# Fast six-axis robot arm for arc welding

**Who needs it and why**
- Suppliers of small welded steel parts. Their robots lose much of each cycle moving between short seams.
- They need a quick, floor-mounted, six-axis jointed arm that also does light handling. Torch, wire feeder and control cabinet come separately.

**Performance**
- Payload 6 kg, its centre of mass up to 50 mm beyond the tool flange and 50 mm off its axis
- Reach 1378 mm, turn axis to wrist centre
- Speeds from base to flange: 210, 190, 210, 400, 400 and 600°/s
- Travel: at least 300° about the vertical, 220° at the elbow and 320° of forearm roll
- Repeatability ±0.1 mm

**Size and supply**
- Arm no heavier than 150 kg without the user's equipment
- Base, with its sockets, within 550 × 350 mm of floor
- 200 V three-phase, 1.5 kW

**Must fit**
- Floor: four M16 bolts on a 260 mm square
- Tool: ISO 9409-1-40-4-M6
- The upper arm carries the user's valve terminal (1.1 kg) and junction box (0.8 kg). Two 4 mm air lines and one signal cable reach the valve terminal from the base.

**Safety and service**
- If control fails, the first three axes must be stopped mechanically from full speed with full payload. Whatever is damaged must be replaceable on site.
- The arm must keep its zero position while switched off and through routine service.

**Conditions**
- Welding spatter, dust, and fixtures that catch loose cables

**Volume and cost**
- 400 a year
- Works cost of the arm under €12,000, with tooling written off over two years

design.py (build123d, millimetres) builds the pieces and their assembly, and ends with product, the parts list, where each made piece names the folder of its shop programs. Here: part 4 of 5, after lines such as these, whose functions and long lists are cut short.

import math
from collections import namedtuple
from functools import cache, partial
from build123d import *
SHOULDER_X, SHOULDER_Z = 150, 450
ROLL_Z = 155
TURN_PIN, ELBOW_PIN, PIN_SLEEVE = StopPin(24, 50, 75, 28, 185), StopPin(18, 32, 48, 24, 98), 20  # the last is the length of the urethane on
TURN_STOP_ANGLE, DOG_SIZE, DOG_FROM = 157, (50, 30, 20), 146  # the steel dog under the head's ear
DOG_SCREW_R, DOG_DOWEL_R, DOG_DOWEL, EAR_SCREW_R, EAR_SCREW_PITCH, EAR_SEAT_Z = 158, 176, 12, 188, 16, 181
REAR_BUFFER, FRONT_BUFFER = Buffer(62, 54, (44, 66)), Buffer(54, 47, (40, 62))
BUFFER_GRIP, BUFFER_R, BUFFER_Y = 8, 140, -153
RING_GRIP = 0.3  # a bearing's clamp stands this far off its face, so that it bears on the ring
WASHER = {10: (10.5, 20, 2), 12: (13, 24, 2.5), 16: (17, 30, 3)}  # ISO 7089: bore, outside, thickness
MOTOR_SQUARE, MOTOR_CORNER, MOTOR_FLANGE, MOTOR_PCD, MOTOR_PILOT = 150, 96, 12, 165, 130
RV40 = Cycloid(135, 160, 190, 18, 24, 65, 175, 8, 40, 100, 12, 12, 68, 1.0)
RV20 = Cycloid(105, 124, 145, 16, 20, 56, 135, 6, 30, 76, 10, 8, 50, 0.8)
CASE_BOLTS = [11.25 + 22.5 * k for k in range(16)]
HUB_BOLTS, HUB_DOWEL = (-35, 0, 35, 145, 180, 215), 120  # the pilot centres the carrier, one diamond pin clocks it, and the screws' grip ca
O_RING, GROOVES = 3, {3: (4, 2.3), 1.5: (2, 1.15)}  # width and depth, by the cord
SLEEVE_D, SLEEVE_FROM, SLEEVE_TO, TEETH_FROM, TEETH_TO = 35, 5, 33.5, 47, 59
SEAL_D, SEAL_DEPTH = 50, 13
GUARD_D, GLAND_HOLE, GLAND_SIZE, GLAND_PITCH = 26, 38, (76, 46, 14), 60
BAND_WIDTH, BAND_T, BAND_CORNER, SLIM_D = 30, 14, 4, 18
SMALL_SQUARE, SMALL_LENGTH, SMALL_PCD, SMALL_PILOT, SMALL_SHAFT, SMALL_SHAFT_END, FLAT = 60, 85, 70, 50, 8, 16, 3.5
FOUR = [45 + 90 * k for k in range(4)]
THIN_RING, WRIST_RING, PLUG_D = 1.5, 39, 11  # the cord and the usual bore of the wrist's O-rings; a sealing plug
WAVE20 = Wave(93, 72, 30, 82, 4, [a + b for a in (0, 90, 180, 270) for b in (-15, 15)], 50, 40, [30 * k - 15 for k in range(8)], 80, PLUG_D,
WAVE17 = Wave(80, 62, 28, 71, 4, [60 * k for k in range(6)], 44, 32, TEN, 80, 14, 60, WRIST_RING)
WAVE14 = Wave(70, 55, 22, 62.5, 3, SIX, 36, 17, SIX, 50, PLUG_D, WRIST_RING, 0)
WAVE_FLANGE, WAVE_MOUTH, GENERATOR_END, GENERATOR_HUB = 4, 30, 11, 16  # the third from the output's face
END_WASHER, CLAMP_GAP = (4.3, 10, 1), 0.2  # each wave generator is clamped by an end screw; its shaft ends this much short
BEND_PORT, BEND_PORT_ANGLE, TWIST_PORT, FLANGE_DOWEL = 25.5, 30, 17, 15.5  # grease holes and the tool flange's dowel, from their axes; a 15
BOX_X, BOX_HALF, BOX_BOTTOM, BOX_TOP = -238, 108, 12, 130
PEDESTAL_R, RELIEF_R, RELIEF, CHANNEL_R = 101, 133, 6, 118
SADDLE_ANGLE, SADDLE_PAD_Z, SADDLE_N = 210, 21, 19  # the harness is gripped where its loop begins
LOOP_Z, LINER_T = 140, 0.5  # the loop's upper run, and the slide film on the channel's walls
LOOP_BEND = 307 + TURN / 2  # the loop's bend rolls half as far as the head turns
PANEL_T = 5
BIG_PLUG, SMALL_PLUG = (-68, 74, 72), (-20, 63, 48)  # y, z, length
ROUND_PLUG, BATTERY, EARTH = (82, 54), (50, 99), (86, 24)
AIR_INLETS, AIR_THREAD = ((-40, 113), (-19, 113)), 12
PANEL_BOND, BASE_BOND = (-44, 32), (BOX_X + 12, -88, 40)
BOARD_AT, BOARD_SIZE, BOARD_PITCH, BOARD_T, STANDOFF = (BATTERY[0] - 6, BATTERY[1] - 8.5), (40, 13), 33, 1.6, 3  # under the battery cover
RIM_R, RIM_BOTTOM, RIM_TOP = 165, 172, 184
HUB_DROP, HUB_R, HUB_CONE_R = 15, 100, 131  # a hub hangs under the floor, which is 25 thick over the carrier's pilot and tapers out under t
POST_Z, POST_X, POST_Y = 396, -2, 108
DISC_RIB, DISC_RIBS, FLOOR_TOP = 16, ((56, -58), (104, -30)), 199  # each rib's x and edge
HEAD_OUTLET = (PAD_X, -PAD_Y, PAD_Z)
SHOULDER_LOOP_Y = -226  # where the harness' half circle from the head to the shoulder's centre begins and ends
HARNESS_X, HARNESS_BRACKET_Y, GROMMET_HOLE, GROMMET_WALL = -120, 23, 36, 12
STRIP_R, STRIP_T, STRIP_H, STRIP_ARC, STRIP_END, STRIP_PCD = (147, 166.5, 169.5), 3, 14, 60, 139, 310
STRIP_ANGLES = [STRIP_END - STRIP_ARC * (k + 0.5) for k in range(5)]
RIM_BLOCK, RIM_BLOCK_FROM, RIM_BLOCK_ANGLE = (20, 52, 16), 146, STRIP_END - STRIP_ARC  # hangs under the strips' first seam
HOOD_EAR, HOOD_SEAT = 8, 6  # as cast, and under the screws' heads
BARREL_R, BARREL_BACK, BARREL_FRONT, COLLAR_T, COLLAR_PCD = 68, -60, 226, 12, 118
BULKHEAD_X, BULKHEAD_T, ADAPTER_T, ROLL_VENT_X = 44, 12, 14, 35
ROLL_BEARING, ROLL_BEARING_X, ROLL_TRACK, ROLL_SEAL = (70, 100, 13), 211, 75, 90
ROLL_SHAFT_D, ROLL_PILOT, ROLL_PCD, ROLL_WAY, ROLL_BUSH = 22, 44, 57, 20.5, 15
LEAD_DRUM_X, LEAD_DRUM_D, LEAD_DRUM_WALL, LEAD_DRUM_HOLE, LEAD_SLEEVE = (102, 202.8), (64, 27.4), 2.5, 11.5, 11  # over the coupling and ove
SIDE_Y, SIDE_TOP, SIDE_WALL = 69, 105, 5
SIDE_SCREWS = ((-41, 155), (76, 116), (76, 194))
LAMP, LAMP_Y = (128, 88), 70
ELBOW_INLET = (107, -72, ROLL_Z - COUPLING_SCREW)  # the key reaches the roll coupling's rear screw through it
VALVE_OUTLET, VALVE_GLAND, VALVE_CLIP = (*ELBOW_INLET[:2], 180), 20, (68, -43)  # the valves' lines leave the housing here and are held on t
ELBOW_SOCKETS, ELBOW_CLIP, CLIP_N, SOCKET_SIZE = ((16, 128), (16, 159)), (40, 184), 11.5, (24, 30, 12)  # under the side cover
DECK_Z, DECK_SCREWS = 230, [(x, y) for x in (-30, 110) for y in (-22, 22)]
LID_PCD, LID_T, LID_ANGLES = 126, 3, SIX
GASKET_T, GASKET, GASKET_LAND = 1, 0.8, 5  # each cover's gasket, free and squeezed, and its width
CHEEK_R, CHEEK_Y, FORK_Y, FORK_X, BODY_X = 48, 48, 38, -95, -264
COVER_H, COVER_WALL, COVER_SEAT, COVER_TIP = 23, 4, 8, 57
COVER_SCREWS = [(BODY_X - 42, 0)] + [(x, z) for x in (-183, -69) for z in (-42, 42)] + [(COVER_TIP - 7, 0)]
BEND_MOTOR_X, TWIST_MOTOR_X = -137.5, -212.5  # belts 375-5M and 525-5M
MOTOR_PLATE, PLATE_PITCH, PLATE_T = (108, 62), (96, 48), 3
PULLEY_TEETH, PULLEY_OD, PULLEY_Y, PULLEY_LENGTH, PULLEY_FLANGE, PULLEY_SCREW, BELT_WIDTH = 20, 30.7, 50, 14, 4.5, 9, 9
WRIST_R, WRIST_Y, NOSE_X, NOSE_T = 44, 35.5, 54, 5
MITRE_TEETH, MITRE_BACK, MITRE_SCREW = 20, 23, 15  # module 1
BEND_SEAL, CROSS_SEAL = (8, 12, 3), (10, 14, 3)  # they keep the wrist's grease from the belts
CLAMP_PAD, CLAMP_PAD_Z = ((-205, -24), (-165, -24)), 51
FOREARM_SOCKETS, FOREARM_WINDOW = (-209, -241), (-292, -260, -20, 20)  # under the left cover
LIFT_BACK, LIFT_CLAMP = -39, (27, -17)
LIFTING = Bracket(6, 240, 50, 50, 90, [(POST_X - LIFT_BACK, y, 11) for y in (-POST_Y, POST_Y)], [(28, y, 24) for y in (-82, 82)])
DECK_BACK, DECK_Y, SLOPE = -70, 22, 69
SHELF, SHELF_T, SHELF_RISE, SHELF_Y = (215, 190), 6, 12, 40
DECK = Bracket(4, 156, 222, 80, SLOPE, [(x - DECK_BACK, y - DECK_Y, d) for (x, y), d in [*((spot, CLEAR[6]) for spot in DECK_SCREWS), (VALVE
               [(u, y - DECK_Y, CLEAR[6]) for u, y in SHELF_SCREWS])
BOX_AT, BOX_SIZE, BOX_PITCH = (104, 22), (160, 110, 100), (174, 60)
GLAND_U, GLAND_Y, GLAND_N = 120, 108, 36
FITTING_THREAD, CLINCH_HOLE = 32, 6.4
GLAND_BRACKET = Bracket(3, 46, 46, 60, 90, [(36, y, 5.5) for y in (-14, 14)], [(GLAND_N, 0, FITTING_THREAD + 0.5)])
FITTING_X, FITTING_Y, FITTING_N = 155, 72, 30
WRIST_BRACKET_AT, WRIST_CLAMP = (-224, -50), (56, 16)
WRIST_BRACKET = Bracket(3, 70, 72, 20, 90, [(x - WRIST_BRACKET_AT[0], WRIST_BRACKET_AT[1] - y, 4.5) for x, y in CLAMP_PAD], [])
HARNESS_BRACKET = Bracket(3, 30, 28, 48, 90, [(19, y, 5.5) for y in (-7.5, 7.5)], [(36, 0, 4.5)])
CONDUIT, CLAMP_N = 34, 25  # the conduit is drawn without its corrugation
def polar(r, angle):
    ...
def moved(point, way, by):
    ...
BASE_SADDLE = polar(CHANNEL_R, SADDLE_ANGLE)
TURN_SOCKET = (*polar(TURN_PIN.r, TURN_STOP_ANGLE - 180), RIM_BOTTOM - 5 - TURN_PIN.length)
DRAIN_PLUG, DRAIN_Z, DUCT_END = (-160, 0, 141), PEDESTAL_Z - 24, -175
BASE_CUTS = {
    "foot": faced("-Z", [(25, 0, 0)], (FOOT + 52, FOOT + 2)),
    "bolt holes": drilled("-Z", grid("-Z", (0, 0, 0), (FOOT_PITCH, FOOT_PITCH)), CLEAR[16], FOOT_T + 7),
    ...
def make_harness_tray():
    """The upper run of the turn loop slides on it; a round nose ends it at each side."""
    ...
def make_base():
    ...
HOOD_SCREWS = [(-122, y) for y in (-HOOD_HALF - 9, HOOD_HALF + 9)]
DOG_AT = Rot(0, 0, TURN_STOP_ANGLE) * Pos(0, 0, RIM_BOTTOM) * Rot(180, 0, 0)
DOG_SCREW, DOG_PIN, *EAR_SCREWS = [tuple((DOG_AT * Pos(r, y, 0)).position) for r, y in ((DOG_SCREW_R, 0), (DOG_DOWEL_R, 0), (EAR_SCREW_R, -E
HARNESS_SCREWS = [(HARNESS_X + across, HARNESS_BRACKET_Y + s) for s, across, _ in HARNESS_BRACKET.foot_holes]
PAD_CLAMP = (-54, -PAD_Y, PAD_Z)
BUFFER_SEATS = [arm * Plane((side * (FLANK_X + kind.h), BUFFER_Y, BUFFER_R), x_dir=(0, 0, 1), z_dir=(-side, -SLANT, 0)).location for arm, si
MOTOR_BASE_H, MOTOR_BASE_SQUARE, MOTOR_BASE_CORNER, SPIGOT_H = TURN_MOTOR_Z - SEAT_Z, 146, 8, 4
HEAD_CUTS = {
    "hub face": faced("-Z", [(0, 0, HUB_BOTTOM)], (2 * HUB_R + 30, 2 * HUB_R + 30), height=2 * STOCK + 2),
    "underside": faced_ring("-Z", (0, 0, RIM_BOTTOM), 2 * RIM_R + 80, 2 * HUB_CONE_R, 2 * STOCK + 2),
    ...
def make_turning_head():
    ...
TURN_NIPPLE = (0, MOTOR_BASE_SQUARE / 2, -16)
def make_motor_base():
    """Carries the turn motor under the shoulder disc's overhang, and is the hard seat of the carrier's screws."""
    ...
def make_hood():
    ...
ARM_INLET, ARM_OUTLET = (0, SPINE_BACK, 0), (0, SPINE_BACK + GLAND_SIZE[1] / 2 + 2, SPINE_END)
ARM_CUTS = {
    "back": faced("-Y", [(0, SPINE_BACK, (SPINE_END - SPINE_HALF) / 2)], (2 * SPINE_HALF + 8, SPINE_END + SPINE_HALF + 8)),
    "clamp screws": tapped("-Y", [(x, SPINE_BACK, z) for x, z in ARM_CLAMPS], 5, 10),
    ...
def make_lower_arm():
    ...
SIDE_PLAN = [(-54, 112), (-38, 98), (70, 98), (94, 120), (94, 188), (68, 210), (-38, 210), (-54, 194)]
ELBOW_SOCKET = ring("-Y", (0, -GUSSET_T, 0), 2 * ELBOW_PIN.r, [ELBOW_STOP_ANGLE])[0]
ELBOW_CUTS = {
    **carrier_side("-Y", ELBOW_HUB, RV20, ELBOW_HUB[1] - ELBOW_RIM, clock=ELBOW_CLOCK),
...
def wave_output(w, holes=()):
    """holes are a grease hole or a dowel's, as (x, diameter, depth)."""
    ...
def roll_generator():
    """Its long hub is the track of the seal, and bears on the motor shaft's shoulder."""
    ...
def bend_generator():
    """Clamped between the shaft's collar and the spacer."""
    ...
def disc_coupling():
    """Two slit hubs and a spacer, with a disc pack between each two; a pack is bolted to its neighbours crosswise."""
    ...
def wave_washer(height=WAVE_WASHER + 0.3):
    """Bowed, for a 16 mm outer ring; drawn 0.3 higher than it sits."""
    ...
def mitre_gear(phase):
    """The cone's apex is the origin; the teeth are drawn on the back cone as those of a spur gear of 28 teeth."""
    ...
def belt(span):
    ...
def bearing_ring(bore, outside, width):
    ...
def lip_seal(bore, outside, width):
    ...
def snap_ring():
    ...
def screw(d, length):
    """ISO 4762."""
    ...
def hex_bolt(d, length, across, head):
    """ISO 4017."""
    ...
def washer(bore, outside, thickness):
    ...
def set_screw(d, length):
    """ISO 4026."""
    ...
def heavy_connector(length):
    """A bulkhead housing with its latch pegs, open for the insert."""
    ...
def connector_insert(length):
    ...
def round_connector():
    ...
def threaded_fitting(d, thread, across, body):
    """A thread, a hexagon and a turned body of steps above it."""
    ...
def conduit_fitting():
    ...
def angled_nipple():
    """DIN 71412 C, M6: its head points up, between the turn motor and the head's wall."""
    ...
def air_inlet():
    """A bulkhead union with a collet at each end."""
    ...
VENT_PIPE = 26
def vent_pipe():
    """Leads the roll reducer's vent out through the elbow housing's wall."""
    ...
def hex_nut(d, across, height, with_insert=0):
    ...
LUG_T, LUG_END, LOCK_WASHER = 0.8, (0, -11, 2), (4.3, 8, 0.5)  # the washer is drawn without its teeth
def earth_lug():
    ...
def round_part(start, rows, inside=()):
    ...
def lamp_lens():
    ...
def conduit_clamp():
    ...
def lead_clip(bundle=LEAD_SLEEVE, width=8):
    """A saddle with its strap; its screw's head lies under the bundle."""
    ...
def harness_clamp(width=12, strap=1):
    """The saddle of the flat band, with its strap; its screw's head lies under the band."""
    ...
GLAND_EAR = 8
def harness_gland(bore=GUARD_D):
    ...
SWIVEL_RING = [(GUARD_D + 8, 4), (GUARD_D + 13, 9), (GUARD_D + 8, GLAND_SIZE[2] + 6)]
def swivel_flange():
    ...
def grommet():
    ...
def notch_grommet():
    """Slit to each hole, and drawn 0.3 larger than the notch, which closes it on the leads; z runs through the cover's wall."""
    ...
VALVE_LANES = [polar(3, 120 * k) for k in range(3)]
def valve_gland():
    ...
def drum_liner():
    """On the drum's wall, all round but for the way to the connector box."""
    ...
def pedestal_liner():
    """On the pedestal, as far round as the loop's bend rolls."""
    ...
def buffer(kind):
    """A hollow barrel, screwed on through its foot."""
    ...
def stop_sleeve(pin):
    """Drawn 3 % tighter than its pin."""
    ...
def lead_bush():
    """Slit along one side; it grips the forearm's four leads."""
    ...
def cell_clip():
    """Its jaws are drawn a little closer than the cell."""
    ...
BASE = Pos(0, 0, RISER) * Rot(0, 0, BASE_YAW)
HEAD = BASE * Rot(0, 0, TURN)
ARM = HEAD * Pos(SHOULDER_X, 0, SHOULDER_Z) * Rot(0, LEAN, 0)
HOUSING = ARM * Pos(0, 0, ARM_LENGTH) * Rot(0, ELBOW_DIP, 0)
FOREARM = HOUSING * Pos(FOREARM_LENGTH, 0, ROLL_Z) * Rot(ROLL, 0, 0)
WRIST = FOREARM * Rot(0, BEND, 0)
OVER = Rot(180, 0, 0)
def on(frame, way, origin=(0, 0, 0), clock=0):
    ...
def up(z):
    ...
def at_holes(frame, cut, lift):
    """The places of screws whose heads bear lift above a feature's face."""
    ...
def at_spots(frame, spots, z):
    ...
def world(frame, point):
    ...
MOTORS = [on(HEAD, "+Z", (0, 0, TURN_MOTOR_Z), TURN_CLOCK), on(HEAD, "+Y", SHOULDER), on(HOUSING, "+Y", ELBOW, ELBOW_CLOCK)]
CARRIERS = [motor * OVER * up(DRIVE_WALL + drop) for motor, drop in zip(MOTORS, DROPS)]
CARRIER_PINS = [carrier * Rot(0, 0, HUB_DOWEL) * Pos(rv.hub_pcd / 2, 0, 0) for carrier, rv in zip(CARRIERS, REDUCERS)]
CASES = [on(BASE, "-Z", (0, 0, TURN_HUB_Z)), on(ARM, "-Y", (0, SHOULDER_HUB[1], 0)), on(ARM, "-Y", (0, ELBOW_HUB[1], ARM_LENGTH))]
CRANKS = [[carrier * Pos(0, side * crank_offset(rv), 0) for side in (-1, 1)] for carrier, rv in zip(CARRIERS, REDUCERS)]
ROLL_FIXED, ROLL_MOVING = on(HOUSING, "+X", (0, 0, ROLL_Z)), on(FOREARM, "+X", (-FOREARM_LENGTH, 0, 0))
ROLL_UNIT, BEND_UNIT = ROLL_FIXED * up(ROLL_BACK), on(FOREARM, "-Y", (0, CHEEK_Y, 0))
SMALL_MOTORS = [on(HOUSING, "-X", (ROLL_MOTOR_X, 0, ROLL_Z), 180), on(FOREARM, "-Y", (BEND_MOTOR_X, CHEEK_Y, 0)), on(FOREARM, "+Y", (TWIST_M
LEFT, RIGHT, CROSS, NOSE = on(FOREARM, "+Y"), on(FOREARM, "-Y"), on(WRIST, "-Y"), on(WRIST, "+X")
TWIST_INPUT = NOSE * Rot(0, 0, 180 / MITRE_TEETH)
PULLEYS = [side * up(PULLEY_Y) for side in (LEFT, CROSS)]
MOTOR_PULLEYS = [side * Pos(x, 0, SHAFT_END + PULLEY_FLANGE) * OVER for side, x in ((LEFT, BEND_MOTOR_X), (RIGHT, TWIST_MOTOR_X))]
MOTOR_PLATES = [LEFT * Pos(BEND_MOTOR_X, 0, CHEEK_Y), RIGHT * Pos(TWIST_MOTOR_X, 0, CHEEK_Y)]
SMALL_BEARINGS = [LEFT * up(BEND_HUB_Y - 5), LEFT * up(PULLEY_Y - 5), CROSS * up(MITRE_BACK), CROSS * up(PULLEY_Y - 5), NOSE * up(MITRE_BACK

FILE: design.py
PANEL = on(BASE, "+X", (BOX_X - PANEL_T, 0, 0))
WAVE_WASHERS = [LEFT * up(PULLEY_Y), CROSS * up(PULLEY_Y - 5) * OVER, NOSE * up(TWIST_BACK - 2) * OVER]
RING_IN, THIN_RING_IN = GROOVES[O_RING][1] / 2, GROOVES[THIN_RING][1] / 2  # an O-ring lies in the middle of its groove's depth
WRIST_RINGS = [ROLL_UNIT * up(THIN_RING_IN), LEFT * up(BEND_HUB_Y + THIN_RING_IN), NOSE * up(NOSE_X - THIN_RING_IN), NOSE * up(TWIST_BACK + THIN_RING_IN), CROSS * up(sum(CROSS_GROOVE[1:]) / 2)]
ROLL_SCREW_Z = SMALL_SHAFT_END + CLAMP_GAP - ADAPTER_T
END_SCREWS = [ROLL_UNIT * up(ROLL_SCREW_Z), LEFT * up(BEND_HUB_Y - 5) * OVER, TWIST_INPUT * up(TWIST_GENERATOR_X)]
BUFFERS, TURN_DOG = [HEAD * at for at in BUFFER_SEATS], HEAD * DOG_AT
RIM_BLOCK_AT = HEAD * Rot(0, 0, RIM_BLOCK_ANGLE) * up(RIM_BOTTOM - STRIP_T) * Rot(180, 0, 0)
SHORT_SCREWS = [at for at in at_holes(HEAD, HEAD_CUTS["strip screws"], STRIP_T) if abs((RIM_BLOCK_AT.inverse() * at).position - Vector(STRIP_PCD / 2, 0, 0)) > RIM_BLOCK[1] / 2]
STOP_PINS = [on(BASE, "+Z", TURN_SOCKET), on(HOUSING, "-Y", ELBOW_SOCKET)]
GLANDS, SWIVEL = [on(HEAD, "-Y", HEAD_OUTLET, 90), on(ARM, "+Z", ARM_OUTLET), on(HOUSING, "-Y", ELBOW_INLET)], on(ARM, "-Y", ARM_INLET)
# The roll motor's socket, the two at which the forearm's leads are parted, one on the other, and the bend and twist motors'
SOCKETS = at_holes(HOUSING, ELBOW_CUTS["socket screws"], 0)
SOCKETS += [SOCKETS[1] * up(SOCKET_SIZE[2]), *[on(FOREARM, "+Y", (x, CHEEK_Y, 0), 90) for x in FOREARM_SOCKETS]]
LEAD_CLIP = on(HOUSING, "+Y", (ELBOW_CLIP[0], SIDE_Y, ELBOW_CLIP[1]), 90)
VALVE_DECK = HOUSING * Pos(DECK_BACK, DECK_Y, DECK_Z + DECK.t) * Rot(0, 180, 0)
DECK_TOP = HOUSING * up(DECK_Z + DECK.t)
SHELF_AT = HOUSING * Plane((DECK_BACK, 0, DECK_Z + DECK.t), x_dir=(-polar(1, SLOPE)[0], 0, -polar(1, SLOPE)[1]), z_dir=(-polar(1, SLOPE)[1], 0, polar(1, SLOPE)[0])).location
JUNCTION = SHELF_AT * Pos(BOX_AT[0], -BOX_AT[1], SHELF_T)
GLAND_AT = SHELF_AT * Pos(GLAND_U, -GLAND_Y, SHELF_T) * Rot(0, 0, 180)
FITTING_AT = DECK_TOP * Pos(FITTING_X, FITTING_Y, 0)
FITTINGS = [on(GLAND_AT, "-X", (-GLAND_BRACKET.t, 0, GLAND_N)), on(FITTING_AT, "+X", (0, 0, FITTING_N))]
WRIST_BRACKET_ON = FOREARM * Pos(*WRIST_BRACKET_AT, CLAMP_PAD_Z) * Rot(0, 0, 180)
CLAMPS = [on(HEAD, "-Y", PAD_CLAMP, 90), on(HEAD, "-X", (LIFT_BACK, LIFT_CLAMP[1], POST_Z + LIFT_CLAMP[0]), 115),
          *at_holes(ARM, ARM_CUTS["clamp screws"], 0),
          WRIST_BRACKET_ON * Pos(-WRIST_CLAMP[0], WRIST_CLAMP[1], WRIST_BRACKET.t) * Rot(0, 0, -66)]
SADDLES = [on(BASE, "+Z", (*BASE_SADDLE, SADDLE_PAD_Z), SADDLE_ANGLE),
           on(HEAD, "-Y", (HARNESS_X, HARNESS_BRACKET_Y, FLOOR_TOP + HARNESS_BRACKET.leg_holes[0][0]))]
LUGS = [PANEL * Pos(*PANEL_BOND, PANEL_T) * Rot(0, 0, 180), at_holes(ARM, ARM_CUTS["earth screw"], 0)[0] * Rot(0, 0, 180), on(BASE, "-X", BASE_BOND)]
GREASE_INLETS = [on(MOTORS[0], "+Y", TURN_NIPPLE), *at_holes(HEAD, HEAD_CUTS["grease way"], 0), *at_holes(ARM, ARM_CUTS["elbow grease way"], 0)]
SMALL_NIPPLES = [*at_holes(ROLL_FIXED, ROLL_HUB_CUTS["nipple"], 0), *at_holes(LEFT, BEND_CAP_CUTS["nipple"], 0), *at_holes(WRIST, WRIST_CUTS["twist nipple"], 0)]
VENT_PIPE_AT = on(ROLL_FIXED, "-X", ROLL_VENT)
VENTS = [on(BASE, "+Z", DRAIN_PLUG), *at_holes(ARM, ARM_CUTS["shoulder vent"], 0), *at_holes(HOUSING, ELBOW_CUTS["elbow vent"], 0), VENT_PIPE_AT * up(VENT_PIPE), *at_holes(WRIST, WRIST_CUTS["wrist vent"], 0)]
LAMP_AT = on(HOUSING, "+Y", (LAMP[0], LAMP_Y, LAMP[1]))
SQUEEZED = up((GASKET - GASKET_T) / 2)
ELBOW_COVER, LID_SEAT = HOUSING * Pos(0, GASKET, 0), on(HOUSING, "-X", (BARREL_BACK, 0, ROLL_Z))
NOTCH_AT = on(ELBOW_COVER, "+Z", (SIDE_OUTLET[0], SIDE_Y, SIDE_PLAN[1][1]))
VALVE_OUTLET_AT, DECK_CLIP = on(HOUSING, "-Y", VALVE_OUTLET), DECK_TOP * Pos(*VALVE_CLIP, 0) * Rot(0, 0, 90)


def outside_panel(spot):
    return on(BASE, "-X", (BOX_X - PANEL_T, *spot))


# ---------------------------------------------------------------- Harness

FRAMES = {"base": BASE, "head": HEAD, "arm": ARM, "elbow housing": HOUSING, "forearm": FOREARM}


def way(body, *points, frame=None):
    return [(body, Vector(world(frame or FRAMES[body], p))) for p in points]


def headings(path):
    ahead = [(b[1] - a[1]).normalized() for a, b in zip(path, path[1:])]
    return [(a + b).normalized() for a, b in zip([ahead[0], *ahead], [*ahead, ahead[-1]])]


def lane(trunk, offset, flat=False):
    """A cable's own place in a bundle, beside the trunk's centre line; a flat bundle's width points away from the turn axis."""
    points, side = [], Vector(0.1, 0.2, 1)
    for (body, p), t in zip(trunk, headings(trunk)):
        side = Vector(p.X, p.Y, 0) if flat else side
        side = (side - t * side.dot(t)).normalized()
        points.append((body, p + side * offset[0] + t.cross(side) * offset[1]))
    return points


def cable(d, finish, path):
    return {"d": d, "finish": finish, "through": [[body, [round(v, 2) for v in p], [round(v, 4) for v in t]] for (body, p), t in zip(path, headings(path))]}


def at_socket(k, n, *xs):
    """Points in line with a small socket's way."""
    return way("elbow housing" if k < 3 else "forearm", *[(x, SOCKET_WAYS[n][0], SOCKET_SIZE[2] / 2) for x in xs], frame=SOCKETS[k])


# Each lead's place in the round sleeve, in the flat band and, if it crosses the elbow, in the slim sleeve
LANES = {
    "turn power": ((0.7, -7.6), (-11, 3.1), None), "turn encoder": ((6.2, -6.7), (-9.2, -4.6), None),
    "shoulder power": ((-1, 7.6), (11.1, 1.9), None), "shoulder encoder": ((-6.5, 6.5), (6, 4.6), None),
    "elbow power": ((-7.6, 1), (0.6, 3.1), (-3.5, 3.7)), "elbow encoder": ((-7.9, -4.6), (-5.1, 2.5), (-4.4, -4.9)),
    "roll power": ((8.1, 4.2), (8.5, -4.4), (6, 1.6)), "roll encoder": ((9.1, 0.2), (-1, -4.6), (6.1, -2.4)),
    "bend power": ((2.1, 2.1), (6.3, -0.9), (1.9, 2.4)), "bend encoder": ((-2.1, 2.1), (2.3, -2.2), (-6.2, -1.3)),
    "twist power": ((2.1, -2.1), (-3.1, -1.1), (2.1, -1.7)), "twist encoder": ((-2.1, -2.1), (-7.3, -1), (-2, -1.6)),
    "lamp": ((5.6, 1.2), (4.4, -5.1), (4.8, 5)), "earth": ((-4.5, -4.4), (-6.8, 5.3), None),
    "air 1": ((6.2, -2.6), (-5.2, -4.6), (3.5, -5.6)), "air 2": ((4.3, 5.6), (12.5, -3.5), (1.4, 6.4)), "valves": ((-4.9, -7.7), (-12.6, -2.3), (-0.5, -6.4)),
}

def harness():
    """A rolling loop round the turn axis, a loop to the shoulder's centre, the arm's spine, a loop over the elbow and a winding round the roll shaft, each in a sleeve"""
    head, arm, elbow, fore = (partial(way, body) for body in ("head", "arm", "elbow housing", "forearm"))
    low = SADDLE_PAD_Z + SADDLE_N
    bend = (LOOP_Z - low) / 2
    in_channel = lambda angle, z: (*polar(CHANNEL_R, angle), z)
    turn_loop = way("base", *[in_channel(a, low) for a in (SADDLE_ANGLE - 6, SADDLE_ANGLE + 6, 240, 270, 300, 325)],
                    *[in_channel(LOOP_BEND + math.degrees(s / CHANNEL_R), low + bend - c) for c, s in (polar(bend, 45 * k) for k in range(5))], in_channel(324, LOOP_Z), in_channel(302, LOOP_Z))
    turn_loop += head(in_channel(206, LOOP_Z), in_channel(191, LOOP_Z + 5), (HARNESS_X, -3, 165), (HARNESS_X, 1, 192), *[(HARNESS_X, HARNESS_BRACKET_Y - SADDLE_N, FLOOR_TOP + z) for z in (26, 44)])
    to_head = way("base", (-185, -25, 60), (-142, -20, 46)) + turn_loop
    to_gland = head((-110, -10, 269), (-84, -46, 280), (-50, -76, 274), (-14, -96, 266), moved(HEAD_OUTLET, "+Y", 24))
    # The shoulder's sleeve turns freely in its swivel, and the lines twist from the head's gland to the top of the spine: 121 degrees each way in 0.95 m
    start, end = Vector(HEAD_OUTLET[0], SHOULDER_LOOP_Y, HEAD_OUTLET[2]), Vector(SHOULDER_X, SHOULDER_LOOP_Y, SHOULDER_Z)
    half = (start - end) / 2
    shoulder_loop = head(moved(HEAD_OUTLET, "-Y", 2), moved(HEAD_OUTLET, "-Y", 36), *[tuple(end + half * (1 + c) - Vector(0, half.length * s, 0)) for c, s in (polar(1, 30 * k) for k in range(7))])
    shoulder_loop += arm(moved(ARM_INLET, "-Y", 2))
    lower_spine, upper_spine = arm((0, -177, 7), (0, -162, 34), (0, -168, 80), (0, -173, 150), (0, -173, 215)), arm((0, -173, 290), (0, -174, 380), (0, -169, 440))
    elbow_loop = arm(moved(ARM_OUTLET, "+Z", 6), moved(ARM_OUTLET, "+Z", 40), (12, -200, 600)) + elbow((52, -212, 98), (96, -178, 132), moved(ELBOW_INLET, "-Y", 40), moved(ELBOW_INLET, "-Y", 6))
    belly = elbow((107, -54, 130), (105, -38, 111), (102, -12, 99), (96, 17, 101), (85, 38, 118))
    to_spine = to_head + to_gland + shoulder_loop + lower_spine
    to_elbow = to_spine + upper_spine + elbow_loop
    inside = to_elbow + belly

    def laid(trunk, name):
        full, flat, slim = LANES[name]
        points, upper = lane(trunk, full), slice(len(to_spine), len(to_elbow))
        points[len(to_head) - len(turn_loop):len(to_head)] = lane(turn_loop, flat, flat=True)
        if slim:
            points[upper] = lane(trunk, slim)[upper]
        return points

    big = lambda k: way("base", (BOX_X, BIG_PLUG[0], BIG_PLUG[1] - 24 + 8 * k), (BOX_X + 18, BIG_PLUG[0] + 4, BIG_PLUG[1] - 22 + 6 * k))
    little = lambda k: way("base", (BOX_X, SMALL_PLUG[0], SMALL_PLUG[1] - 15 + 6 * k), (BOX_X + 18, SMALL_PLUG[0], SMALL_PLUG[1] - 13 + 5 * k))
    power = lambda k, body: way(body, *[moved(MAIN_SOCKETS[0], "+Y", POWER_PLUG + by) for by in (6, 0)], frame=MOTORS[k])
    encoder = lambda k, body: way(body, *[moved(MAIN_SOCKETS[1], "+Y", ENCODER_PLUG + by) for by in (5, 0)], frame=MOTORS[k])
    into = lambda k, n: at_socket(k, n, SOCKET_SIZE[0] / 2 + 4, SOCKET_SIZE[0] / 2)
    out_of = lambda k, n: at_socket(k, n, -2 - PLUG_LENGTH, -5 - PLUG_LENGTH)
    notch = lambda n: way("elbow housing", *[(NOTCH_LEADS[n][0], NOTCH[1] / 2, z) for z in (SIDE_WALL + 7, SIDE_WALL, 0, -5)], frame=NOTCH_AT)
    runs = [
        (7, big(0), to_head, "turn power", head((-105, 14, 266), (-94, 42, 288), (-94, 38, 313)) + power(0, "head")),
        (4, little(0), to_head, "turn encoder", head((-110, 18, 266), (-89, 50, 280), (-81, 68, 316)) + encoder(0, "head")),
        (7, big(1), to_head, "shoulder power", head((-122, 22, 275), (-64, 75, 276), (0, 92, 282), (62, 86, 306), (94, 92, 348)) + power(1, "head")),
        (4, little(1), to_head, "shoulder encoder", head((-112, 14, 268), (-63, 76, 264), (4, 92, 268), (96, 71, 301), (144, 87, 341)) + encoder(1, "head")),
        (7, big(2), inside, "elbow power", elbow((77, 62, 136), (63, 75, 136), (54, 77, 124)) + notch(0) + elbow((53, 86, 80), (55, 112, 75)) + power(2, "elbow housing")),
        (4, little(2), inside, "elbow encoder", elbow((70, 54, 131), (58, 71, 131), (45, 75, 122)) + notch(1) + elbow((36, 81, 81), (20, 95, 84), (4, 116, 97)) + encoder(2, "elbow housing")),
        (4, big(3), inside, "roll power", elbow((74, 44, 142), (67, 68, 145), (48, 75, 139)) + into(0, 0)),
        (4, little(3), inside, "roll encoder", elbow((76, 56, 146), (69, 80, 138), (49, 84, 127), (38, 77, 121)) + into(0, 1)),
        (4, big(4), inside, "bend power", elbow((85, 43, 146), (69, 65, 161), (51, 74, 166)) + into(1, 0)),
        (4, little(4), inside, "bend encoder", elbow((72, 50, 137), (62, 68, 148), (51, 75, 150)) + into(1, 1)),
        (4, big(5), inside, "twist power", elbow((79, 43, 143), (75, 74, 159), (54, 87, 167)) + into(2, 0)),
        (4, little(5), inside, "twist encoder", elbow((81, 56, 142), (75, 78, 150), (52, 87, 150)) + into(2, 1)),
        (3, big(6), inside[:-3], "lamp", elbow((121, -16, 91), (115, 13, 81), (LAMP[0], 40, LAMP[1]), (LAMP[0], LAMP_Y - 14, LAMP[1]))),
    ]
    leads = [cable(d, "black rubber", start + laid(trunk, name) + tail) for d, start, trunk, name, tail in runs]
    leads += [cable(d, "black plastic", guard) for d, guard in ((BAND_T, turn_loop), (GUARD_D, shoulder_loop), (SLIM_D, elbow_loop))]  # the first is flat, BAND_WIDTH wide
    leads += [cable(d, "black plastic", braid) for d, braid in ((GUARD_D - 2, shoulder_loop[-1:] + lower_spine), (SLIM_D, upper_spine + elbow_loop[:1]))]

    # The forearm's four leads: from their plugs under the elbow cover through the clip, round the lead drum and through the roll shaft's bush to the sockets under the left cover.
    # Between clip and bush they lie in a braided sleeve, in an open coil that closes to 2.4 turns and opens to 1.4, and is slack at both ends of the range
    winding = elbow(*[(ELBOW_CLIP[0] + x, SIDE_Y + CLIP_N, ELBOW_CLIP[1]) for x in (-8, 8)], (66, 74, 179), (76, 57, 176), (88, 43, 179),
                    *[(x, polar(r, a)[0], ROLL_Z + polar(r, a)[1]) for x, r, a in ((108, 46, 44), (127, 45, 72), (142, 44, 108), *((153 + 1.5 * k, 40, 145 + 40 * k) for k in range(10)), (169, 37, 545), (175, 30, 586))])
    winding += fore((-453, ROLL_WAY + 1, -5), (-440, ROLL_WAY, 0))
    leads.append(cable(LEAD_SLEEVE, "black plastic", winding))
    winding += fore((-432, ROLL_WAY, 0), (-422, ROLL_WAY, 0), (-385, 17, 4), (-330, 8, -4), (-296, 16, -7), (-280, 35, -7))
    for (k, n), offset, start, tail in (
            ((1, 0), (2.1, 2.1), elbow((-18, 75, 175), (-18, 75, 187), (-7, 75, 195), (16, 76, 186)), fore((-272, 56, -15), (-256, 59, -32), (-215, 54, -30), (-204, 54, -23))),
            ((1, 1), (-2.1, 2.1), elbow((-20, 74, 159), (-20, 71, 172), (-10, 73, 181), (11, 82, 180)), fore((-270, 49, -17), (-254, 51, -27), (-230, 53, -30), (-220, 54, -23))),
            ((2, 0), (2.1, -2.1), elbow((-18, 87, 177), (-16, 87, 189), (-3, 85, 196), (17, 76, 190)), fore((-278, 54, -15), (-265, 63, -26), (-245, 58, -29), (-236, 55, -23))),
            ((2, 1), (-2.1, -2.1), elbow((-19, 88, 158), (-22, 85, 172), (-11, 81, 183), (11, 82, 184)), fore((-278, 50, -18), (-269, 55, -26), (-256, 55, -25)))):
        leads.append(cable(4, "black rubber", out_of(k, n) + start + lane(winding, offset) + tail + into(k + 2, n)))

    # The small motors' own leads
    outlet = lambda k, n, side: way(("elbow housing", "forearm", "forearm")[k], *[(OUTLET_X, side * y, SMALL_OUTLETS[n]) for y in (8, 5)], frame=SMALL_MOTORS[k])
    leads += [cable(4, "black rubber", out_of(socket, n) + middle + outlet(k, n, side)) for k, socket, n, side, middle in (
        (0, 0, 0, -1, elbow((-18, 66, 135), (-17, 50, 132), (-13, 38, 136))),
        (0, 0, 1, -1, elbow((-19, 75, 130), (-23, 67, 138), (-25, 53, 138), (-39, 39, 131), (-47, 34, 136))),
        (1, 3, 0, 1, fore((-209, 55, 35), (-240, 57, 38), (-268, 58, 32), (-282, 49, 14), (-284, 30, 10), (-274, 16, 22), (-251, 13, 34), (-236, 14, 33), (-190, 13, 34), (-176, 13, 25))),
        (1, 3, 1, 1, fore((-225, 53, 34), (-244, 53, 38), (-268, 53, 36), (-287, 47, 13), (-287, 24, 6), (-277, -5, 16), (-254, -22, 32), (-237, -27, 33), (-191, -28, 34), (-175, -28, 25))),
        (2, 4, 0, -1, fore((-241, 59, 34), (-257, 61, 32), (-278, 55, 14), (-280, 33, 7), (-277, 4, 13), (-264, -10, 23), (-252, -14, 19))),
        (2, 4, 1, 1, fore((-259, 53, 32), (-270, 52, 29), (-276, 50, 16), (-275, 40, 2), (-268, 30, -16), (-256, 27, -18))))]

    # The valves' tubes and cable stay in the elbow's sleeve, turn round inside the housing, and leave it by their own gland for the clip on the deck
    clip_x, clip_y = VALVE_CLIP
    over_deck = elbow((108, -117, 190), (112, -115, 222), (109, -84, 243), (99, -55, 246), *[(clip_x + x, clip_y, DECK_Z + DECK.t + CLIP_N) for x in (10, -10)])
    to_valves = lambda n, x: (way("elbow housing", *[(VALVE_LANES[n][0] * spread, y + VALVE_LANES[n][1] * spread, z) for y, z, spread in ((-21, -29, 1.2), (-6, -22, 1.2), (0, -6, 1), (0, 10, 1), (0, 24, 1), (0, 29, 1))], frame=VALVE_OUTLET_AT)
                              + lane(over_deck, VALVE_LANES[n]) + elbow((x + 44, -52, 256), (x + 12, -48, 274), (x, -29, 278), (x, -14, 278)))
    air = [way("base", (BOX_X + 2, y, z), (BOX_X + 15, y, z), (BOX_X + 22, y, z - 1), (BOX_X + 38, y + 2, z - 18)) for y, z in AIR_INLETS]
    user = way("base", (BOX_X + 3, *ROUND_PLUG), (BOX_X + 22, ROUND_PLUG[0] - 6, ROUND_PLUG[1]), (BOX_X + 34, 40, 58), (BOX_X + 38, -4, 60))
    leads += [cable(4, finish, start + laid(to_elbow + elbow(moved(ELBOW_INLET, "+Y", 12)), name) + to_valves(n, x))
              for n, (finish, start, name, x) in enumerate((("blue rubber", air[0], "air 1", -10), ("blue rubber", air[1], "air 2", -22), ("grey rubber", user, "valves", -34)))]

    # The cell's lead to the first of the board's two battery sockets, and the board's to the encoder connector
    board = lambda *points: way("base", *[(x, y, STANDOFF + BOARD_T + z) for x, y, z in points], frame=outside_panel(BOARD_AT))
    leads += [cable(1.5, "red rubber", board((-20, -16, 4), (-20, -10, 6), (-16, -3, 10), (-10, 1, 10), (-8, 3.2, 6))),
              cable(1.5, "red rubber", board((8, 3.2, 6), (12, 3, 10), (21, 1, 9), (27, 0, 2)) + way("base", (BOX_X + 6, *LEAD_AT), (BOX_X + 20, 54, 78), (BOX_X + 22, 5, 48), (BOX_X + 12, -16, 43), (BOX_X, SMALL_PLUG[0], 44)))]
    earth_pole = lambda z: way("base", (BOX_X, BIG_PLUG[0] + 7, z), (BOX_X + 12, BIG_PLUG[0] + 10, z))
    to_lug = lambda body, k: way(body, (0, -24, 6), LUG_END, frame=LUGS[k])
    leads += [cable(2.5, "#9ab82a rubber", earth_pole(86) + way("base", (BOX_X + 20, PANEL_BOND[0] - 6, 73)) + to_lug("base", 0)),
              cable(2.5, "#9ab82a rubber", earth_pole(56) + laid(to_spine, "earth") + to_lug("arm", 1)),
              cable(2.5, "#9ab82a rubber", way("base", (BOX_X, BIG_PLUG[0] - 7, 102), (BOX_X + 12, BIG_PLUG[0] - 9, 102), (BOX_X + 21, BASE_BOND[1] + 4, 91), (BOX_X + 13, BASE_BOND[1], 76)) + to_lug("base", 2))]
    return leads


def dress():
    """The user's corrugated conduit and the leads on the elbow's plates."""
    through = lambda body, k, by: way(body, (0, -by, CLAMP_N), (0, 0, CLAMP_N), (0, by, CLAMP_N), frame=CLAMPS[k])
    main = through("head", 0, 30) + way("head", (-118, -166, 280), (-160, -134, 290), (-195, -70, 294), (-210, 10, 294), (-180, 84, 294), (-130, 102, 302), (-90, 90, 328), (-66, 50, 382))
    main += through("head", 1, 16) + way("head", (-63, -75, 447), (-34, -146, 468), (20, -198, 474))
    main += way("arm", (-52, -229, 50)) + through("arm", 2, 20) + through("arm", 3, 20) + way("arm", (-32, -230, 447), (-42, -228, 512))
    main += way("elbow housing", (-72, -200, -18), (-130, -150, 9), (-190, -80, 20), (-235, 10, 22), (-238, 72, 48), (-221, 98, 98)) + way("elbow housing", (14, -79, 80), (-8, -79, 80), (-34, -78, 80), frame=JUNCTION)
    front = way("elbow housing", (0, 0, 12), (0, 0, 44), frame=FITTINGS[1]) + way("elbow housing", (232, 48, 268))
    front += way("forearm", (-372, -4, 130), (-312, -14, 148), (-252, -60, 156), (-226, -100, 116)) + through("forearm", 4, -22)
    front += way("forearm", (-86, -42, 80), (-20, 30, 86), (-36, 112, 86), (-74, 156, 60), (-108, 160, 2), (-148, 130, -42), (-192, 90, -52))
    to_fitting = lambda y, z: way("elbow housing", (24, y, DECK_Z + z), (60, y, DECK_Z + z), (104, (y + FITTING_Y) / 2, DECK_Z + (z + 38) / 2), (140, FITTING_Y + y / 20 - 2, DECK_Z + 34), (165, FITTING_Y + y / 20 - 2, DECK_Z + 34))
    return [cable(CONDUIT, "black plastic", main), cable(CONDUIT, "black plastic", front), cable(6, "yellow rubber", to_fitting(72, 60)), cable(6, "yellow rubber", to_fitting(2, 70)),
            cable(14, "grey rubber", way("elbow housing", (0, 0, 30), (0, 0, -12), frame=FITTINGS[0]) + way("elbow housing", (60, -106, 42), (10, -98, 46), (-28, -72, 48), frame=SHELF_AT) + way("elbow housing", (-86, 50, DECK_Z + 66))),
            cable(5, "green rubber", way("elbow housing", (76, -104, 84), (50, -112, 66), (36, -104, 30), (30, -88, 11), frame=SHELF_AT))]


if __name__ == "__main__":
    stator, rotor, brake, encoder = make_main_stator(), make_main_rotor(), make_main_brake(), make_main_encoder()
    small_stator, small_rotor, small_brake, small_encoder = make_small_stator(), make_small_rotor(), make_small_brake(), make_small_encoder()
    large_case, large_carrier, large_crank, large_o_ring = cycloid_case(RV40), cycloid_carrier(RV40), cycloid_crank(RV40), o_ring(RV40.case - 5)
    elbow_crank, pinion_seal = cycloid_crank(RV20), lip_seal(SLEEVE_D, SEAL_D, 7)
    large_face_ring, large_dowel, vent_plug, lug = o_ring(RV40.face_ring), diamond_pin(RV40.dowel), set_screw(6, 6), earth_lug()
    strip, cover, cover_gasket, plate, pulley, mitre = make_cam_strip(), make_forearm_cover(), make_forearm_gasket(), make_motor_plate(), make_pulley(), mitre_gear(0)
    small_inner, small_outer, clamp, fitting, nut = bearing_ring(8, 10.6, 5), bearing_ring(11, 16, 5), conduit_clamp(), conduit_fitting(), hex_nut(FITTING_THREAD, 36, 5)
    pulley_screw, gear_screw, bolt, plate_nut = set_screw(4, 8), set_screw(4, 4), hex_bolt(16, 60, 24, 10), hex_nut(6, 10, 5.2, 7)
    anchor_washer, main_washer, elbow_washer, end_washer, spring_washer = washer(*WASHER[16]), washer(*WASHER[12]), washer(*WASHER[10]), washer(*END_WASHER), wave_washer()
    main_plug, main_encoder_plug = round_plug(POWER_THREAD, POWER_PLUG), round_plug(ENCODER_THREAD, ENCODER_PLUG)
    small_socket, small_plug, small_encoder_plug = motor_socket(), *map(lead_plug, SOCKET_WAYS)
    saddle, slim_gland, union, union_nut, post = harness_clamp(), harness_gland(SLIM_D), air_inlet(), hex_nut(AIR_THREAD, 14, 3), washer(3, 4.2, PANEL_T + STANDOFF)
    lock_washer = washer(*LOCK_WASHER)
    wrist_ring, sealing_plug, retainer = o_ring(WRIST_RING, THIN_RING), round_part(-4, [(PLUG_D + 1.2, 0)]), snap_ring()
    clinch_nut, clip, clip_nut = round_part(-0.9, [(CLINCH_HOLE, 0), (8.7, 2)], [(5, 2)]), lead_clip(), hex_nut(4, 7, 3.2, 5)
    nipple, small_nipple = threaded_fitting(8, 5.5, 9, [(8, 3), (4.5, 7), (6.5, 11)]), threaded_fitting(6, 4, 7, [(6, 3), (4.5, 7), (6.5, 11)])
    with BuildPart() as cell:
        Cylinder(CELL_D / 2, 50.5, rotation=(0, 90, 0))
    assembly = Compound(children=[
        BASE * make_base(),  # Base-1
        *[at * anchor_washer for at in at_holes(BASE, BASE_CUTS["bolt seats"], 0)],  # Anchor washer
        *[at * bolt for at in at_holes(BASE, BASE_CUTS["bolt seats"], 3)],  # Anchor bolt
        PANEL * make_connector_plate(),  # Connector plate-1
        *[at * screw(5, 12) for at in at_holes(BASE, BASE_CUTS["panel screws"], PANEL_T)],  # Connector plate screw
        outside_panel(BIG_PLUG[:2]) * heavy_connector(BIG_PLUG[2]),  # Power connector-1
        outside_panel(BIG_PLUG[:2]) * connector_insert(BIG_PLUG[2]),  # Power insert-1
        outside_panel(SMALL_PLUG[:2]) * heavy_connector(SMALL_PLUG[2]),  # Encoder connector-1
        outside_panel(SMALL_PLUG[:2]) * connector_insert(SMALL_PLUG[2]),  # Encoder insert-1
        *[outside_panel(spot) * up(5) * screw(4, 10) for spot in PLUG_SCREWS],  # Connector screw
        *[at * screw(4, 6) for at in (outside_panel(EARTH), *(at * up(LUG_T + LOCK_WASHER[2]) for at in LUGS))],  # Earth screw
        *[at * lug for at in LUGS],  # Earth lug
        *[at * up(LUG_T) * lock_washer for at in LUGS],  # Earth washer
        outside_panel(ROUND_PLUG) * round_connector(),  # User connector-1
        *[outside_panel(spot) * union for spot in AIR_INLETS],  # Air inlet
        *[outside_panel(spot) * up(-PANEL_T - 3) * union_nut for spot in AIR_INLETS],  # Air inlet nut
        outside_panel(BATTERY) * make_battery_cover(),  # Battery cover-1
        outside_panel(CELL_AT) * up(CELL_D / 2 + 1) * cell.part,  # Backup cell-1
        outside_panel(CELL_AT) * cell_clip(),  # Cell clip-1
        *[outside_panel(spot) * up(3) * screw(3, 8) for spot in corners(ROUND_PLUG, ROUND_PLUG_PITCH) + corners(BATTERY, BATTERY_PITCH)],  # Panel screw
        PANEL * Pos(*LEAD_AT, 0) * round_part(0, [(LEAD_HOLE + 0.4, PANEL_T), (LEAD_HOLE + 4, PANEL_T + 2)], [(LEAD_HOLE - 3, PANEL_T + 2)]),  # Lead grommet-1
        *[outside_panel(spot) * up(-PANEL_T) * post for spot in BOARD_SCREWS],  # Standoff
        outside_panel(BOARD_AT) * up(STANDOFF) * make_battery_board(),  # Battery board-1
        *[outside_panel(spot) * up(STANDOFF + BOARD_T) * screw(3, 8) for spot in BOARD_SCREWS],  # Board screw
        HEAD * make_turning_head(),  # Turning head-1
        MOTORS[0] * make_motor_base(),  # Motor base-1
        *[HEAD * Rot(0, 0, a) * up(RIM_BOTTOM - STRIP_T) * strip for a in STRIP_ANGLES],  # Cam strip
        *[at * screw(5, 12) for at in SHORT_SCREWS],  # Strip screw
        RIM_BLOCK_AT * make_rim_block(),  # Rim block-1
        *[at * screw(5, 25) for at in at_holes(RIM_BLOCK_AT, BLOCK_CUTS["screw heads"], -BLOCK_CUTS["screw heads"].depth)],  # Rim block screw
        HEAD * make_hood(),  # Hood-1
        *[at * screw(5, 16) for at in at_spots(HEAD, HOOD_SCREWS, FLOOR_TOP + HOOD_SEAT)],  # Hood screw
        *[HEAD * Pos(x, y, EAR_SEAT_Z) * screw(6, 25) for x, y, _ in EAR_SCREWS],  # Ear screw
        HEAD * Pos(LIFT_BACK, 0, POST_Z) * make_lifting_bracket(),  # Lifting bracket-1
        *[at * screw(10, 25) for at in at_holes(HEAD, HEAD_CUTS["bracket screws"], LIFTING.t)],  # Lifting bracket screw
        HEAD * Pos(HARNESS_X, HARNESS_BRACKET_Y, FLOOR_TOP) * Rot(0, 0, -90) * make_harness_bracket(),  # Harness bracket-1
        *[at * screw(5, 12) for at in at_spots(HEAD, HARNESS_SCREWS, FLOOR_TOP + HARNESS_BRACKET.t)],  # Harness bracket screw
        GREASE_INLETS[0] * angled_nipple(),  # Angled nipple-1
        *[at * nipple for at in (GREASE_INLETS[1], *at_holes(HOUSING, ELBOW_CUTS["roll nipple"], 0), GREASE_INLETS[2])],  # Grease nipple
        *[at * small_nipple for at in SMALL_NIPPLES],  # Small nipple
        VENTS[0] * hex_bolt(8, 10, 13, 5.3),  # Drain plug-1
        on(BASE, "-X", (DUCT_END, 0, DRAIN_Z)) * set_screw(10, 10),  # Duct plug-1
        *[at * vent_plug for at in VENTS[1:]],  # Vent plug
        VENT_PIPE_AT * vent_pipe(),  # Vent pipe-1
        VENT_PIPE_AT * round_part(12, [(10.3, 20)], [(7.8, 20)]),  # Vent pipe bush-1
        VALVE_OUTLET_AT * valve_gland(),  # Valve gland-1
        STOP_PINS[0] * make_turn_stop_pin(),  # Turn stop pin-1
        STOP_PINS[0] * stop_sleeve(TURN_PIN),  # Turn stop sleeve-1
        TURN_DOG * make_turn_dog(),  # Turn dog-1
        TURN_DOG * Pos(DOG_SCREW_R, 0, DOG_SIZE[2] - DOG_CUTS["screw head"].depth) * screw(10, 25),  # Dog screw-1
        TURN_DOG * Pos(DOG_DOWEL_R, 0, -10) * dowel(DOG_DOWEL, 30),  # Dog dowel-1
        BUFFERS[0] * buffer(REAR_BUFFER),  # Rear buffer-1
        BUFFERS[1] * buffer(FRONT_BUFFER),  # Front buffer-1
        *[at * up(BUFFER_GRIP) * screw(12, 25) for at in BUFFERS],  # Buffer screw
        STOP_PINS[1] * make_elbow_stop_pin(),  # Elbow stop pin-1
        STOP_PINS[1] * stop_sleeve(ELBOW_PIN),  # Elbow stop sleeve-1
        BASE * make_harness_tray(),  # Harness tray-1
        *[at * screw(4, 10) for at in at_holes(BASE, BASE_CUTS["tray screws"], 3)],  # Tray screw
        BASE * drum_liner(),  # Drum liner-1
        BASE * pedestal_liner(),  # Pedestal liner-1
        *[at * stator for at in MOTORS],  # Main stator
        *[at * rotor for at in MOTORS],  # Main rotor
        *[at * brake for at in MOTORS],  # Main brake
        *[at * encoder for at in MOTORS],  # Main encoder
        *[on(at, "+Y", MAIN_SOCKETS[0]) * main_plug for at in MOTORS],  # Main plug
        *[on(at, "+Y", MAIN_SOCKETS[1]) * main_encoder_plug for at in MOTORS],  # Main encoder plug
        *[at * screw(10, 30) for motor in MOTORS for at in at_spots(motor, circle_of(MOTOR_PCD, FOUR), MOTOR_FLANGE)],  # Motor screw
        MOTORS[0] * OVER * make_turn_pinion(),  # Turn pinion-1
        MOTORS[1] * OVER * make_main_pinion(),  # Main pinion-1
        MOTORS[2] * OVER * make_elbow_pinion(),  # Elbow pinion-1
        MOTORS[0] * OVER * up(TEETH_TO + HUB_DROP) * screw(6, 60),  # Turn pinion screw-1
        *[at * OVER * up(TEETH_TO) * screw(6, 45) for at in MOTORS[1:]],  # Pinion screw
        *[at * OVER * up(SEAL_DEPTH - 7) * pinion_seal for at in MOTORS],  # Pinion seal
        *[at * large_case for at in CASES[:2]],  # Main reducer case
        *[at * large_carrier for at in CARRIERS[:2]],  # Main reducer carrier
        *[at * large_crank for at in CRANKS[0] + CRANKS[1]],  # Main reducer crank
        *[at * up(o_ring_z(RV40)) * large_o_ring for at in CASES[:2]],  # Main O-ring
        *[at * up(-RING_IN) * large_face_ring for at in (*CARRIERS[:2], MOTORS[0] * OVER * up(MOTOR_BASE_H))],  # Main face O-ring
        *[at * large_dowel for at in CARRIER_PINS[:2]],  # Main dowel
        *[at * OVER * screw(8, RV40.bolt_length) for case in CASES[:2] for at in at_spots(case, circle_of(RV40.pcd, CASE_BOLTS), RV40.flange_at)],  # Main case screw
        *[at * screw(12, 45) for at in at_spots(MOTORS[0], circle_of(RV40.hub_pcd, HUB_BOLTS), -5.5 - RV40.hub_bolt)],  # Turn carrier screw
        *[at * screw(12, 30) for at in at_spots(MOTORS[1], circle_of(RV40.hub_pcd, HUB_BOLTS), -5.5 - RV40.hub_bolt)],  # Main carrier screw
        *[at * OVER * main_washer for at in at_spots(MOTORS[1], circle_of(RV40.hub_pcd, HUB_BOLTS), -5.5 - RV40.hub_bolt)],  # Main carrier washer
        CASES[2] * cycloid_case(RV20),  # Elbow reducer case-1
        CARRIERS[2] * cycloid_carrier(RV20),  # Elbow reducer carrier-1
        *[at * elbow_crank for at in CRANKS[2]],  # Elbow reducer crank
        CASES[2] * up(o_ring_z(RV20)) * o_ring(RV20.case - 5),  # Elbow O-ring-1
        CARRIERS[2] * up(-RING_IN) * o_ring(RV20.face_ring),  # Elbow face O-ring-1
        CARRIER_PINS[2] * diamond_pin(RV20.dowel),  # Elbow dowel-1
        *[at * OVER * screw(6, RV20.bolt_length) for at in at_spots(CASES[2], circle_of(RV20.pcd, CASE_BOLTS), RV20.flange_at)],  # Elbow case screw
        *[at * screw(10, 30) for at in at_spots(MOTORS[2], circle_of(RV20.hub_pcd, HUB_BOLTS), -5.5 - RV20.hub_bolt)],  # Elbow carrier screw

        *[at * OVER * elbow_washer for at in at_spots(MOTORS[2], circle_of(RV20.hub_pcd, HUB_BOLTS), -5.5 - RV20.hub_bolt)],  # Elbow carrier washer
        ARM * make_lower_arm(),  # Lower arm-1
        *[at * saddle for at in SADDLES],  # Harness clamp
        *[at * up(2) * screw(4, 10) for at in (SADDLES[0], LEAD_CLIP)],  # Harness clamp screw
        *[at * up(2) * screw(4, 12) for at in (SADDLES[1], DECK_CLIP)],  # Long harness clamp screw
        *[at * up(-t) * OVER * clip_nut for at, t in ((SADDLES[1], HARNESS_BRACKET.t), (DECK_CLIP, DECK.t))],  # Harness clamp nut
        HEAD * Pos(HARNESS_X, 0, FLOOR_TOP) * grommet(),  # Grommet-1
        GLANDS[0] * harness_gland(),  # Harness gland-1
        *[at * slim_gland for at in GLANDS[1:]],  # Slim harness gland
        SWIVEL * swivel_flange(),  # Swivel gland-1
        SWIVEL * round_part(0.2, SWIVEL_RING, [(GUARD_D, SWIVEL_RING[-1][1])]),  # Swivel ring-1
        *[at * screw(5, 16) for seat_at in (*GLANDS, SWIVEL) for at in at_spots(seat_at, circle_of(GLAND_PITCH, (0, 180)), GLAND_EAR)],  # Gland screw
        *[at * clip for at in (LEAD_CLIP, DECK_CLIP)],  # Lead clip
        HOUSING * make_elbow_housing(),  # Elbow housing-1
        on(HOUSING, "+Y", (0, SIDE_Y, 0)) * SQUEEZED * make_elbow_cover_gasket(),  # Elbow cover gasket-1
        ELBOW_COVER * make_elbow_cover(),  # Elbow cover-1
        NOTCH_AT * notch_grommet(),  # Notch grommet-1
        on(ELBOW_COVER, "+Y", (SIDE_SCREWS[0][0], SIDE_SEATS[0], SIDE_SCREWS[0][1])) * screw(5, 30),  # Long elbow cover screw-1
        *[on(ELBOW_COVER, "+Y", (x, y, z)) * screw(5, 16) for (x, z), y in zip(SIDE_SCREWS[1:], SIDE_SEATS[1:])],  # Elbow cover screw
        LID_SEAT * SQUEEZED * make_lid_gasket(),  # Lid gasket-1
        LID_SEAT * up(GASKET) * make_rear_lid(),  # Rear lid-1
        *[at * screw(4, 10) for at in at_holes(HOUSING, ELBOW_CUTS["lid screws"], GASKET + LID_T)],  # Lid screw
        LAMP_AT * round_part(-12, [(16, 0), (27, 50)]),  # Lamp body-1
        LAMP_AT * round_part(50, [(30, 58)]),  # Lamp ring-1
        LAMP_AT * lamp_lens(),  # Lamp lens-1
        *[at * small_stator for at in SMALL_MOTORS],  # Small stator
        *[at * small_rotor for at in SMALL_MOTORS],  # Small rotor
        *[at * small_brake for at in SMALL_MOTORS],  # Small brake
        *[at * small_encoder for at in SMALL_MOTORS],  # Small encoder
        *[at * small_socket for at in SOCKETS],  # Small socket
        *[at * small_plug for at in SOCKETS],  # Small plug
        *[at * small_encoder_plug for at in SOCKETS],  # Small encoder plug
        *[SOCKETS[k] * up(SOCKET_SIZE[2]) * screw(3, 20) for k in (0, 3, 4)],  # Socket screw
        SOCKETS[2] * up(SOCKET_SIZE[2]) * screw(3, 30),  # Long socket screw-1
        *[at * end_washer for at in END_SCREWS],  # End washer
        *[at * up(END_WASHER[2]) * screw(4, 8) for at in END_SCREWS],  # End screw
        *[at * wrist_ring for at in WRIST_RINGS],  # Wrist O-ring
        *[at * sealing_plug for at in (ROLL_FIXED * up(HUB_END), NOSE * up(TWIST_OUT))],  # Sealing plug
        ROLL_FIXED * make_roll_motor_flange(),  # Roll motor flange-1
        ROLL_FIXED * up(ROLL_MOTOR_X + 2) * lip_seal(*GENERATOR_SEAL),  # Generator seal-1
        *[at * screw(4, 16) for at in at_holes(ROLL_FIXED, ROLL_ADAPTER_CUTS["motor screws"], -5)],  # Roll motor screw
        ROLL_UNIT * wave_case(WAVE20),  # Roll reducer case-1
        ROLL_UNIT * wave_output(WAVE20),  # Roll reducer output-1
        ROLL_UNIT * Rot(0, 0, 180) * roll_generator(),  # Roll wave generator-1
        ROLL_FIXED * up(ROLL_OUT - THIN_RING_IN) * o_ring(WAVE20.hub_ring, THIN_RING),  # Roll hub O-ring-1
        *[at * screw(4, 30) for at in at_holes(HOUSING, ELBOW_CUTS["roll reducer screws"], WAVE_FLANGE + ADAPTER_T)],  # Roll reducer screw
        ROLL_FIXED * make_roll_hub(),  # Roll hub-1
        *[at * screw(4, 12) for at in at_holes(ROLL_FIXED, ROLL_HUB_CUTS["screw holes"], -HUB_SINK)],  # Roll hub screw
        ROLL_FIXED * disc_coupling(),  # Roll coupling-1
        *[on(ROLL_FIXED, "-X", spot) * screw(6, 20) for spot in COUPLING_SCREWS],  # Coupling screw
        ROLL_FIXED * make_lead_drum(),  # Lead drum-1
        ROLL_MOVING * make_roll_shaft(),  # Roll shaft-1
        ROLL_MOVING * Pos(ROLL_WAY, 0, ROLL_FLANGE_X) * lead_bush(),  # Lead bush-1
        *[at * screw(5, 20) for at in at_holes(FOREARM, FOREARM_CUTS["shaft screws"], ROLL_BEARING_X - ROLL_FLANGE_X + RING_GRIP)],  # Roll shaft screw
        ROLL_MOVING * up(ROLL_BEARING_X) * bearing_ring(ROLL_BEARING[0], 84, ROLL_BEARING[2]),  # Roll bearing inner-1
        ROLL_FIXED * up(ROLL_BEARING_X) * bearing_ring(84.1, *ROLL_BEARING[1:]),  # Roll bearing outer-1
        ROLL_MOVING * make_seal_sleeve(),  # Seal sleeve-1
        ROLL_FIXED * make_roll_collar(),  # Roll collar-1
        ROLL_FIXED * up(COLLAR_END - 8) * lip_seal(ROLL_TRACK, ROLL_SEAL, 8),  # Roll seal-1
        *[at * screw(5, 16) for at in at_holes(ROLL_FIXED, COLLAR_CUTS["screw holes"], -6)],  # Collar screw
        FOREARM * make_forearm(),  # Forearm-1
        *[side * up(CHEEK_Y) * SQUEEZED * cover_gasket for side in (LEFT, RIGHT)],  # Forearm gasket
        *[side * up(CHEEK_Y + GASKET) * cover for side in (LEFT, RIGHT)],  # Forearm cover
        *[at * screw(4, 16) for side in (LEFT, RIGHT) for at in at_spots(side, COVER_SCREWS, CHEEK_Y + GASKET + COVER_SEAT)],  # Forearm cover screw
        *[at * plate for at in MOTOR_PLATES],  # Motor plate
        *[at * screw(4, 10) for side in MOTOR_PLATES for at in at_spots(side, circle_of(SMALL_PCD, FOUR), PLATE_T)],  # Wrist motor screw
        *[at * screw(4, 10) for side in MOTOR_PLATES for at in at_spots(side, corners((0, 0), PLATE_PITCH), PLATE_T)],  # Motor plate screw
        *[at * pulley for at in PULLEYS + MOTOR_PULLEYS],  # Pulley
        *[on(at, "+X", (FLAT + 8, 0, PULLEY_SCREW)) * pulley_screw for at in MOTOR_PULLEYS + PULLEYS],  # Pulley set screw
        LEFT * up(PULLEY_Y + PULLEY_FLANGE + 0.2) * belt(-BEND_MOTOR_X),  # Bend belt-1
        RIGHT * up(PULLEY_Y + PULLEY_FLANGE + 0.2) * belt(-TWIST_MOTOR_X),  # Twist belt-1
        WRIST * make_wrist_body(),  # Wrist body-1
        BEND_UNIT * wave_case(WAVE17, [polar(BEND_PORT - 2.5, -BEND_PORT_ANGLE)], 9),  # Bend reducer case-1
        on(WRIST, "-Y", (0, CHEEK_Y, 0)) * wave_output(WAVE17, [(-WAVE17.hub_pcd / 2, 4, GENERATOR_END)]),  # Bend reducer output-1
        BEND_UNIT * bend_generator(),  # Bend wave generator-1
        BEND_UNIT * up(THIN_RING_IN) * o_ring(WAVE17.case_ring, THIN_RING),  # Bend cap O-ring-1
        LEFT * make_bend_spacer(),  # Bend spacer-1
        *[on(WRIST, "-Y", (x, BEND_WALL_Y, z)) * screw(4, 12) for x, _, z in WRIST_CUTS["bend hub screws"].spots],  # Bend hub screw
        LEFT * make_bend_shaft(),  # Bend shaft-1
        LEFT * make_bend_cap(),  # Bend cap-1
        LEFT * up(BEND_SEAL_Y + BEND_SEAL[2]) * OVER * lip_seal(*BEND_SEAL),  # Bend shaft seal-1
        RIGHT * make_cheek_cap(),  # Cheek cap-1
        *[at * screw(4, 14) for side in (LEFT, RIGHT) for at in at_spots(side, circle_of(WAVE17.pcd, WAVE17.bolts), CAP_TOP)],  # Cap screw
        CROSS * up(PULLEY_Y - 7) * bearing_ring(25, 28.8, 7),  # Cheek bearing inner-1
        RIGHT * up(PULLEY_Y - 7) * bearing_ring(29.3, 37, 7),  # Cheek bearing outer-1
        *[at * small_inner for at in SMALL_BEARINGS],  # Shaft bearing inner
        *[at * small_outer for at in SMALL_BEARINGS],  # Shaft bearing outer
        *[at * spring_washer for at in WAVE_WASHERS],  # Wave washer
        *[at * up(MITRE_BACK) * retainer for at in (CROSS, NOSE)],  # Snap ring
        CROSS * make_cross_sleeve(),  # Cross sleeve-1
        CROSS * up(CROSS_SEAL_Y + CROSS_SEAL[2]) * OVER * lip_seal(*CROSS_SEAL),  # Cross shaft seal-1
        *[at * screw(4, 12) for at in at_holes(CROSS, CROSS_SLEEVE_CUTS["screw holes"], 0)],  # Cross sleeve screw
        CROSS * make_cross_shaft(),  # Cross shaft-1
        *[at * mitre for at in (CROSS, TWIST_INPUT)],  # Mitre gear
        *[on(at, "+X", (FLAT + 4, 0, MITRE_SCREW)) * gear_screw for at in (CROSS, TWIST_INPUT)],  # Gear set screw
        NOSE * make_twist_sleeve(),  # Twist sleeve-1
        TWIST_INPUT * make_twist_shaft(),  # Twist shaft-1
        NOSE * up(TWIST_BACK) * wave_case(WAVE14, circle_of(2 * TWIST_PORT, (90, 270))),  # Twist reducer case-1
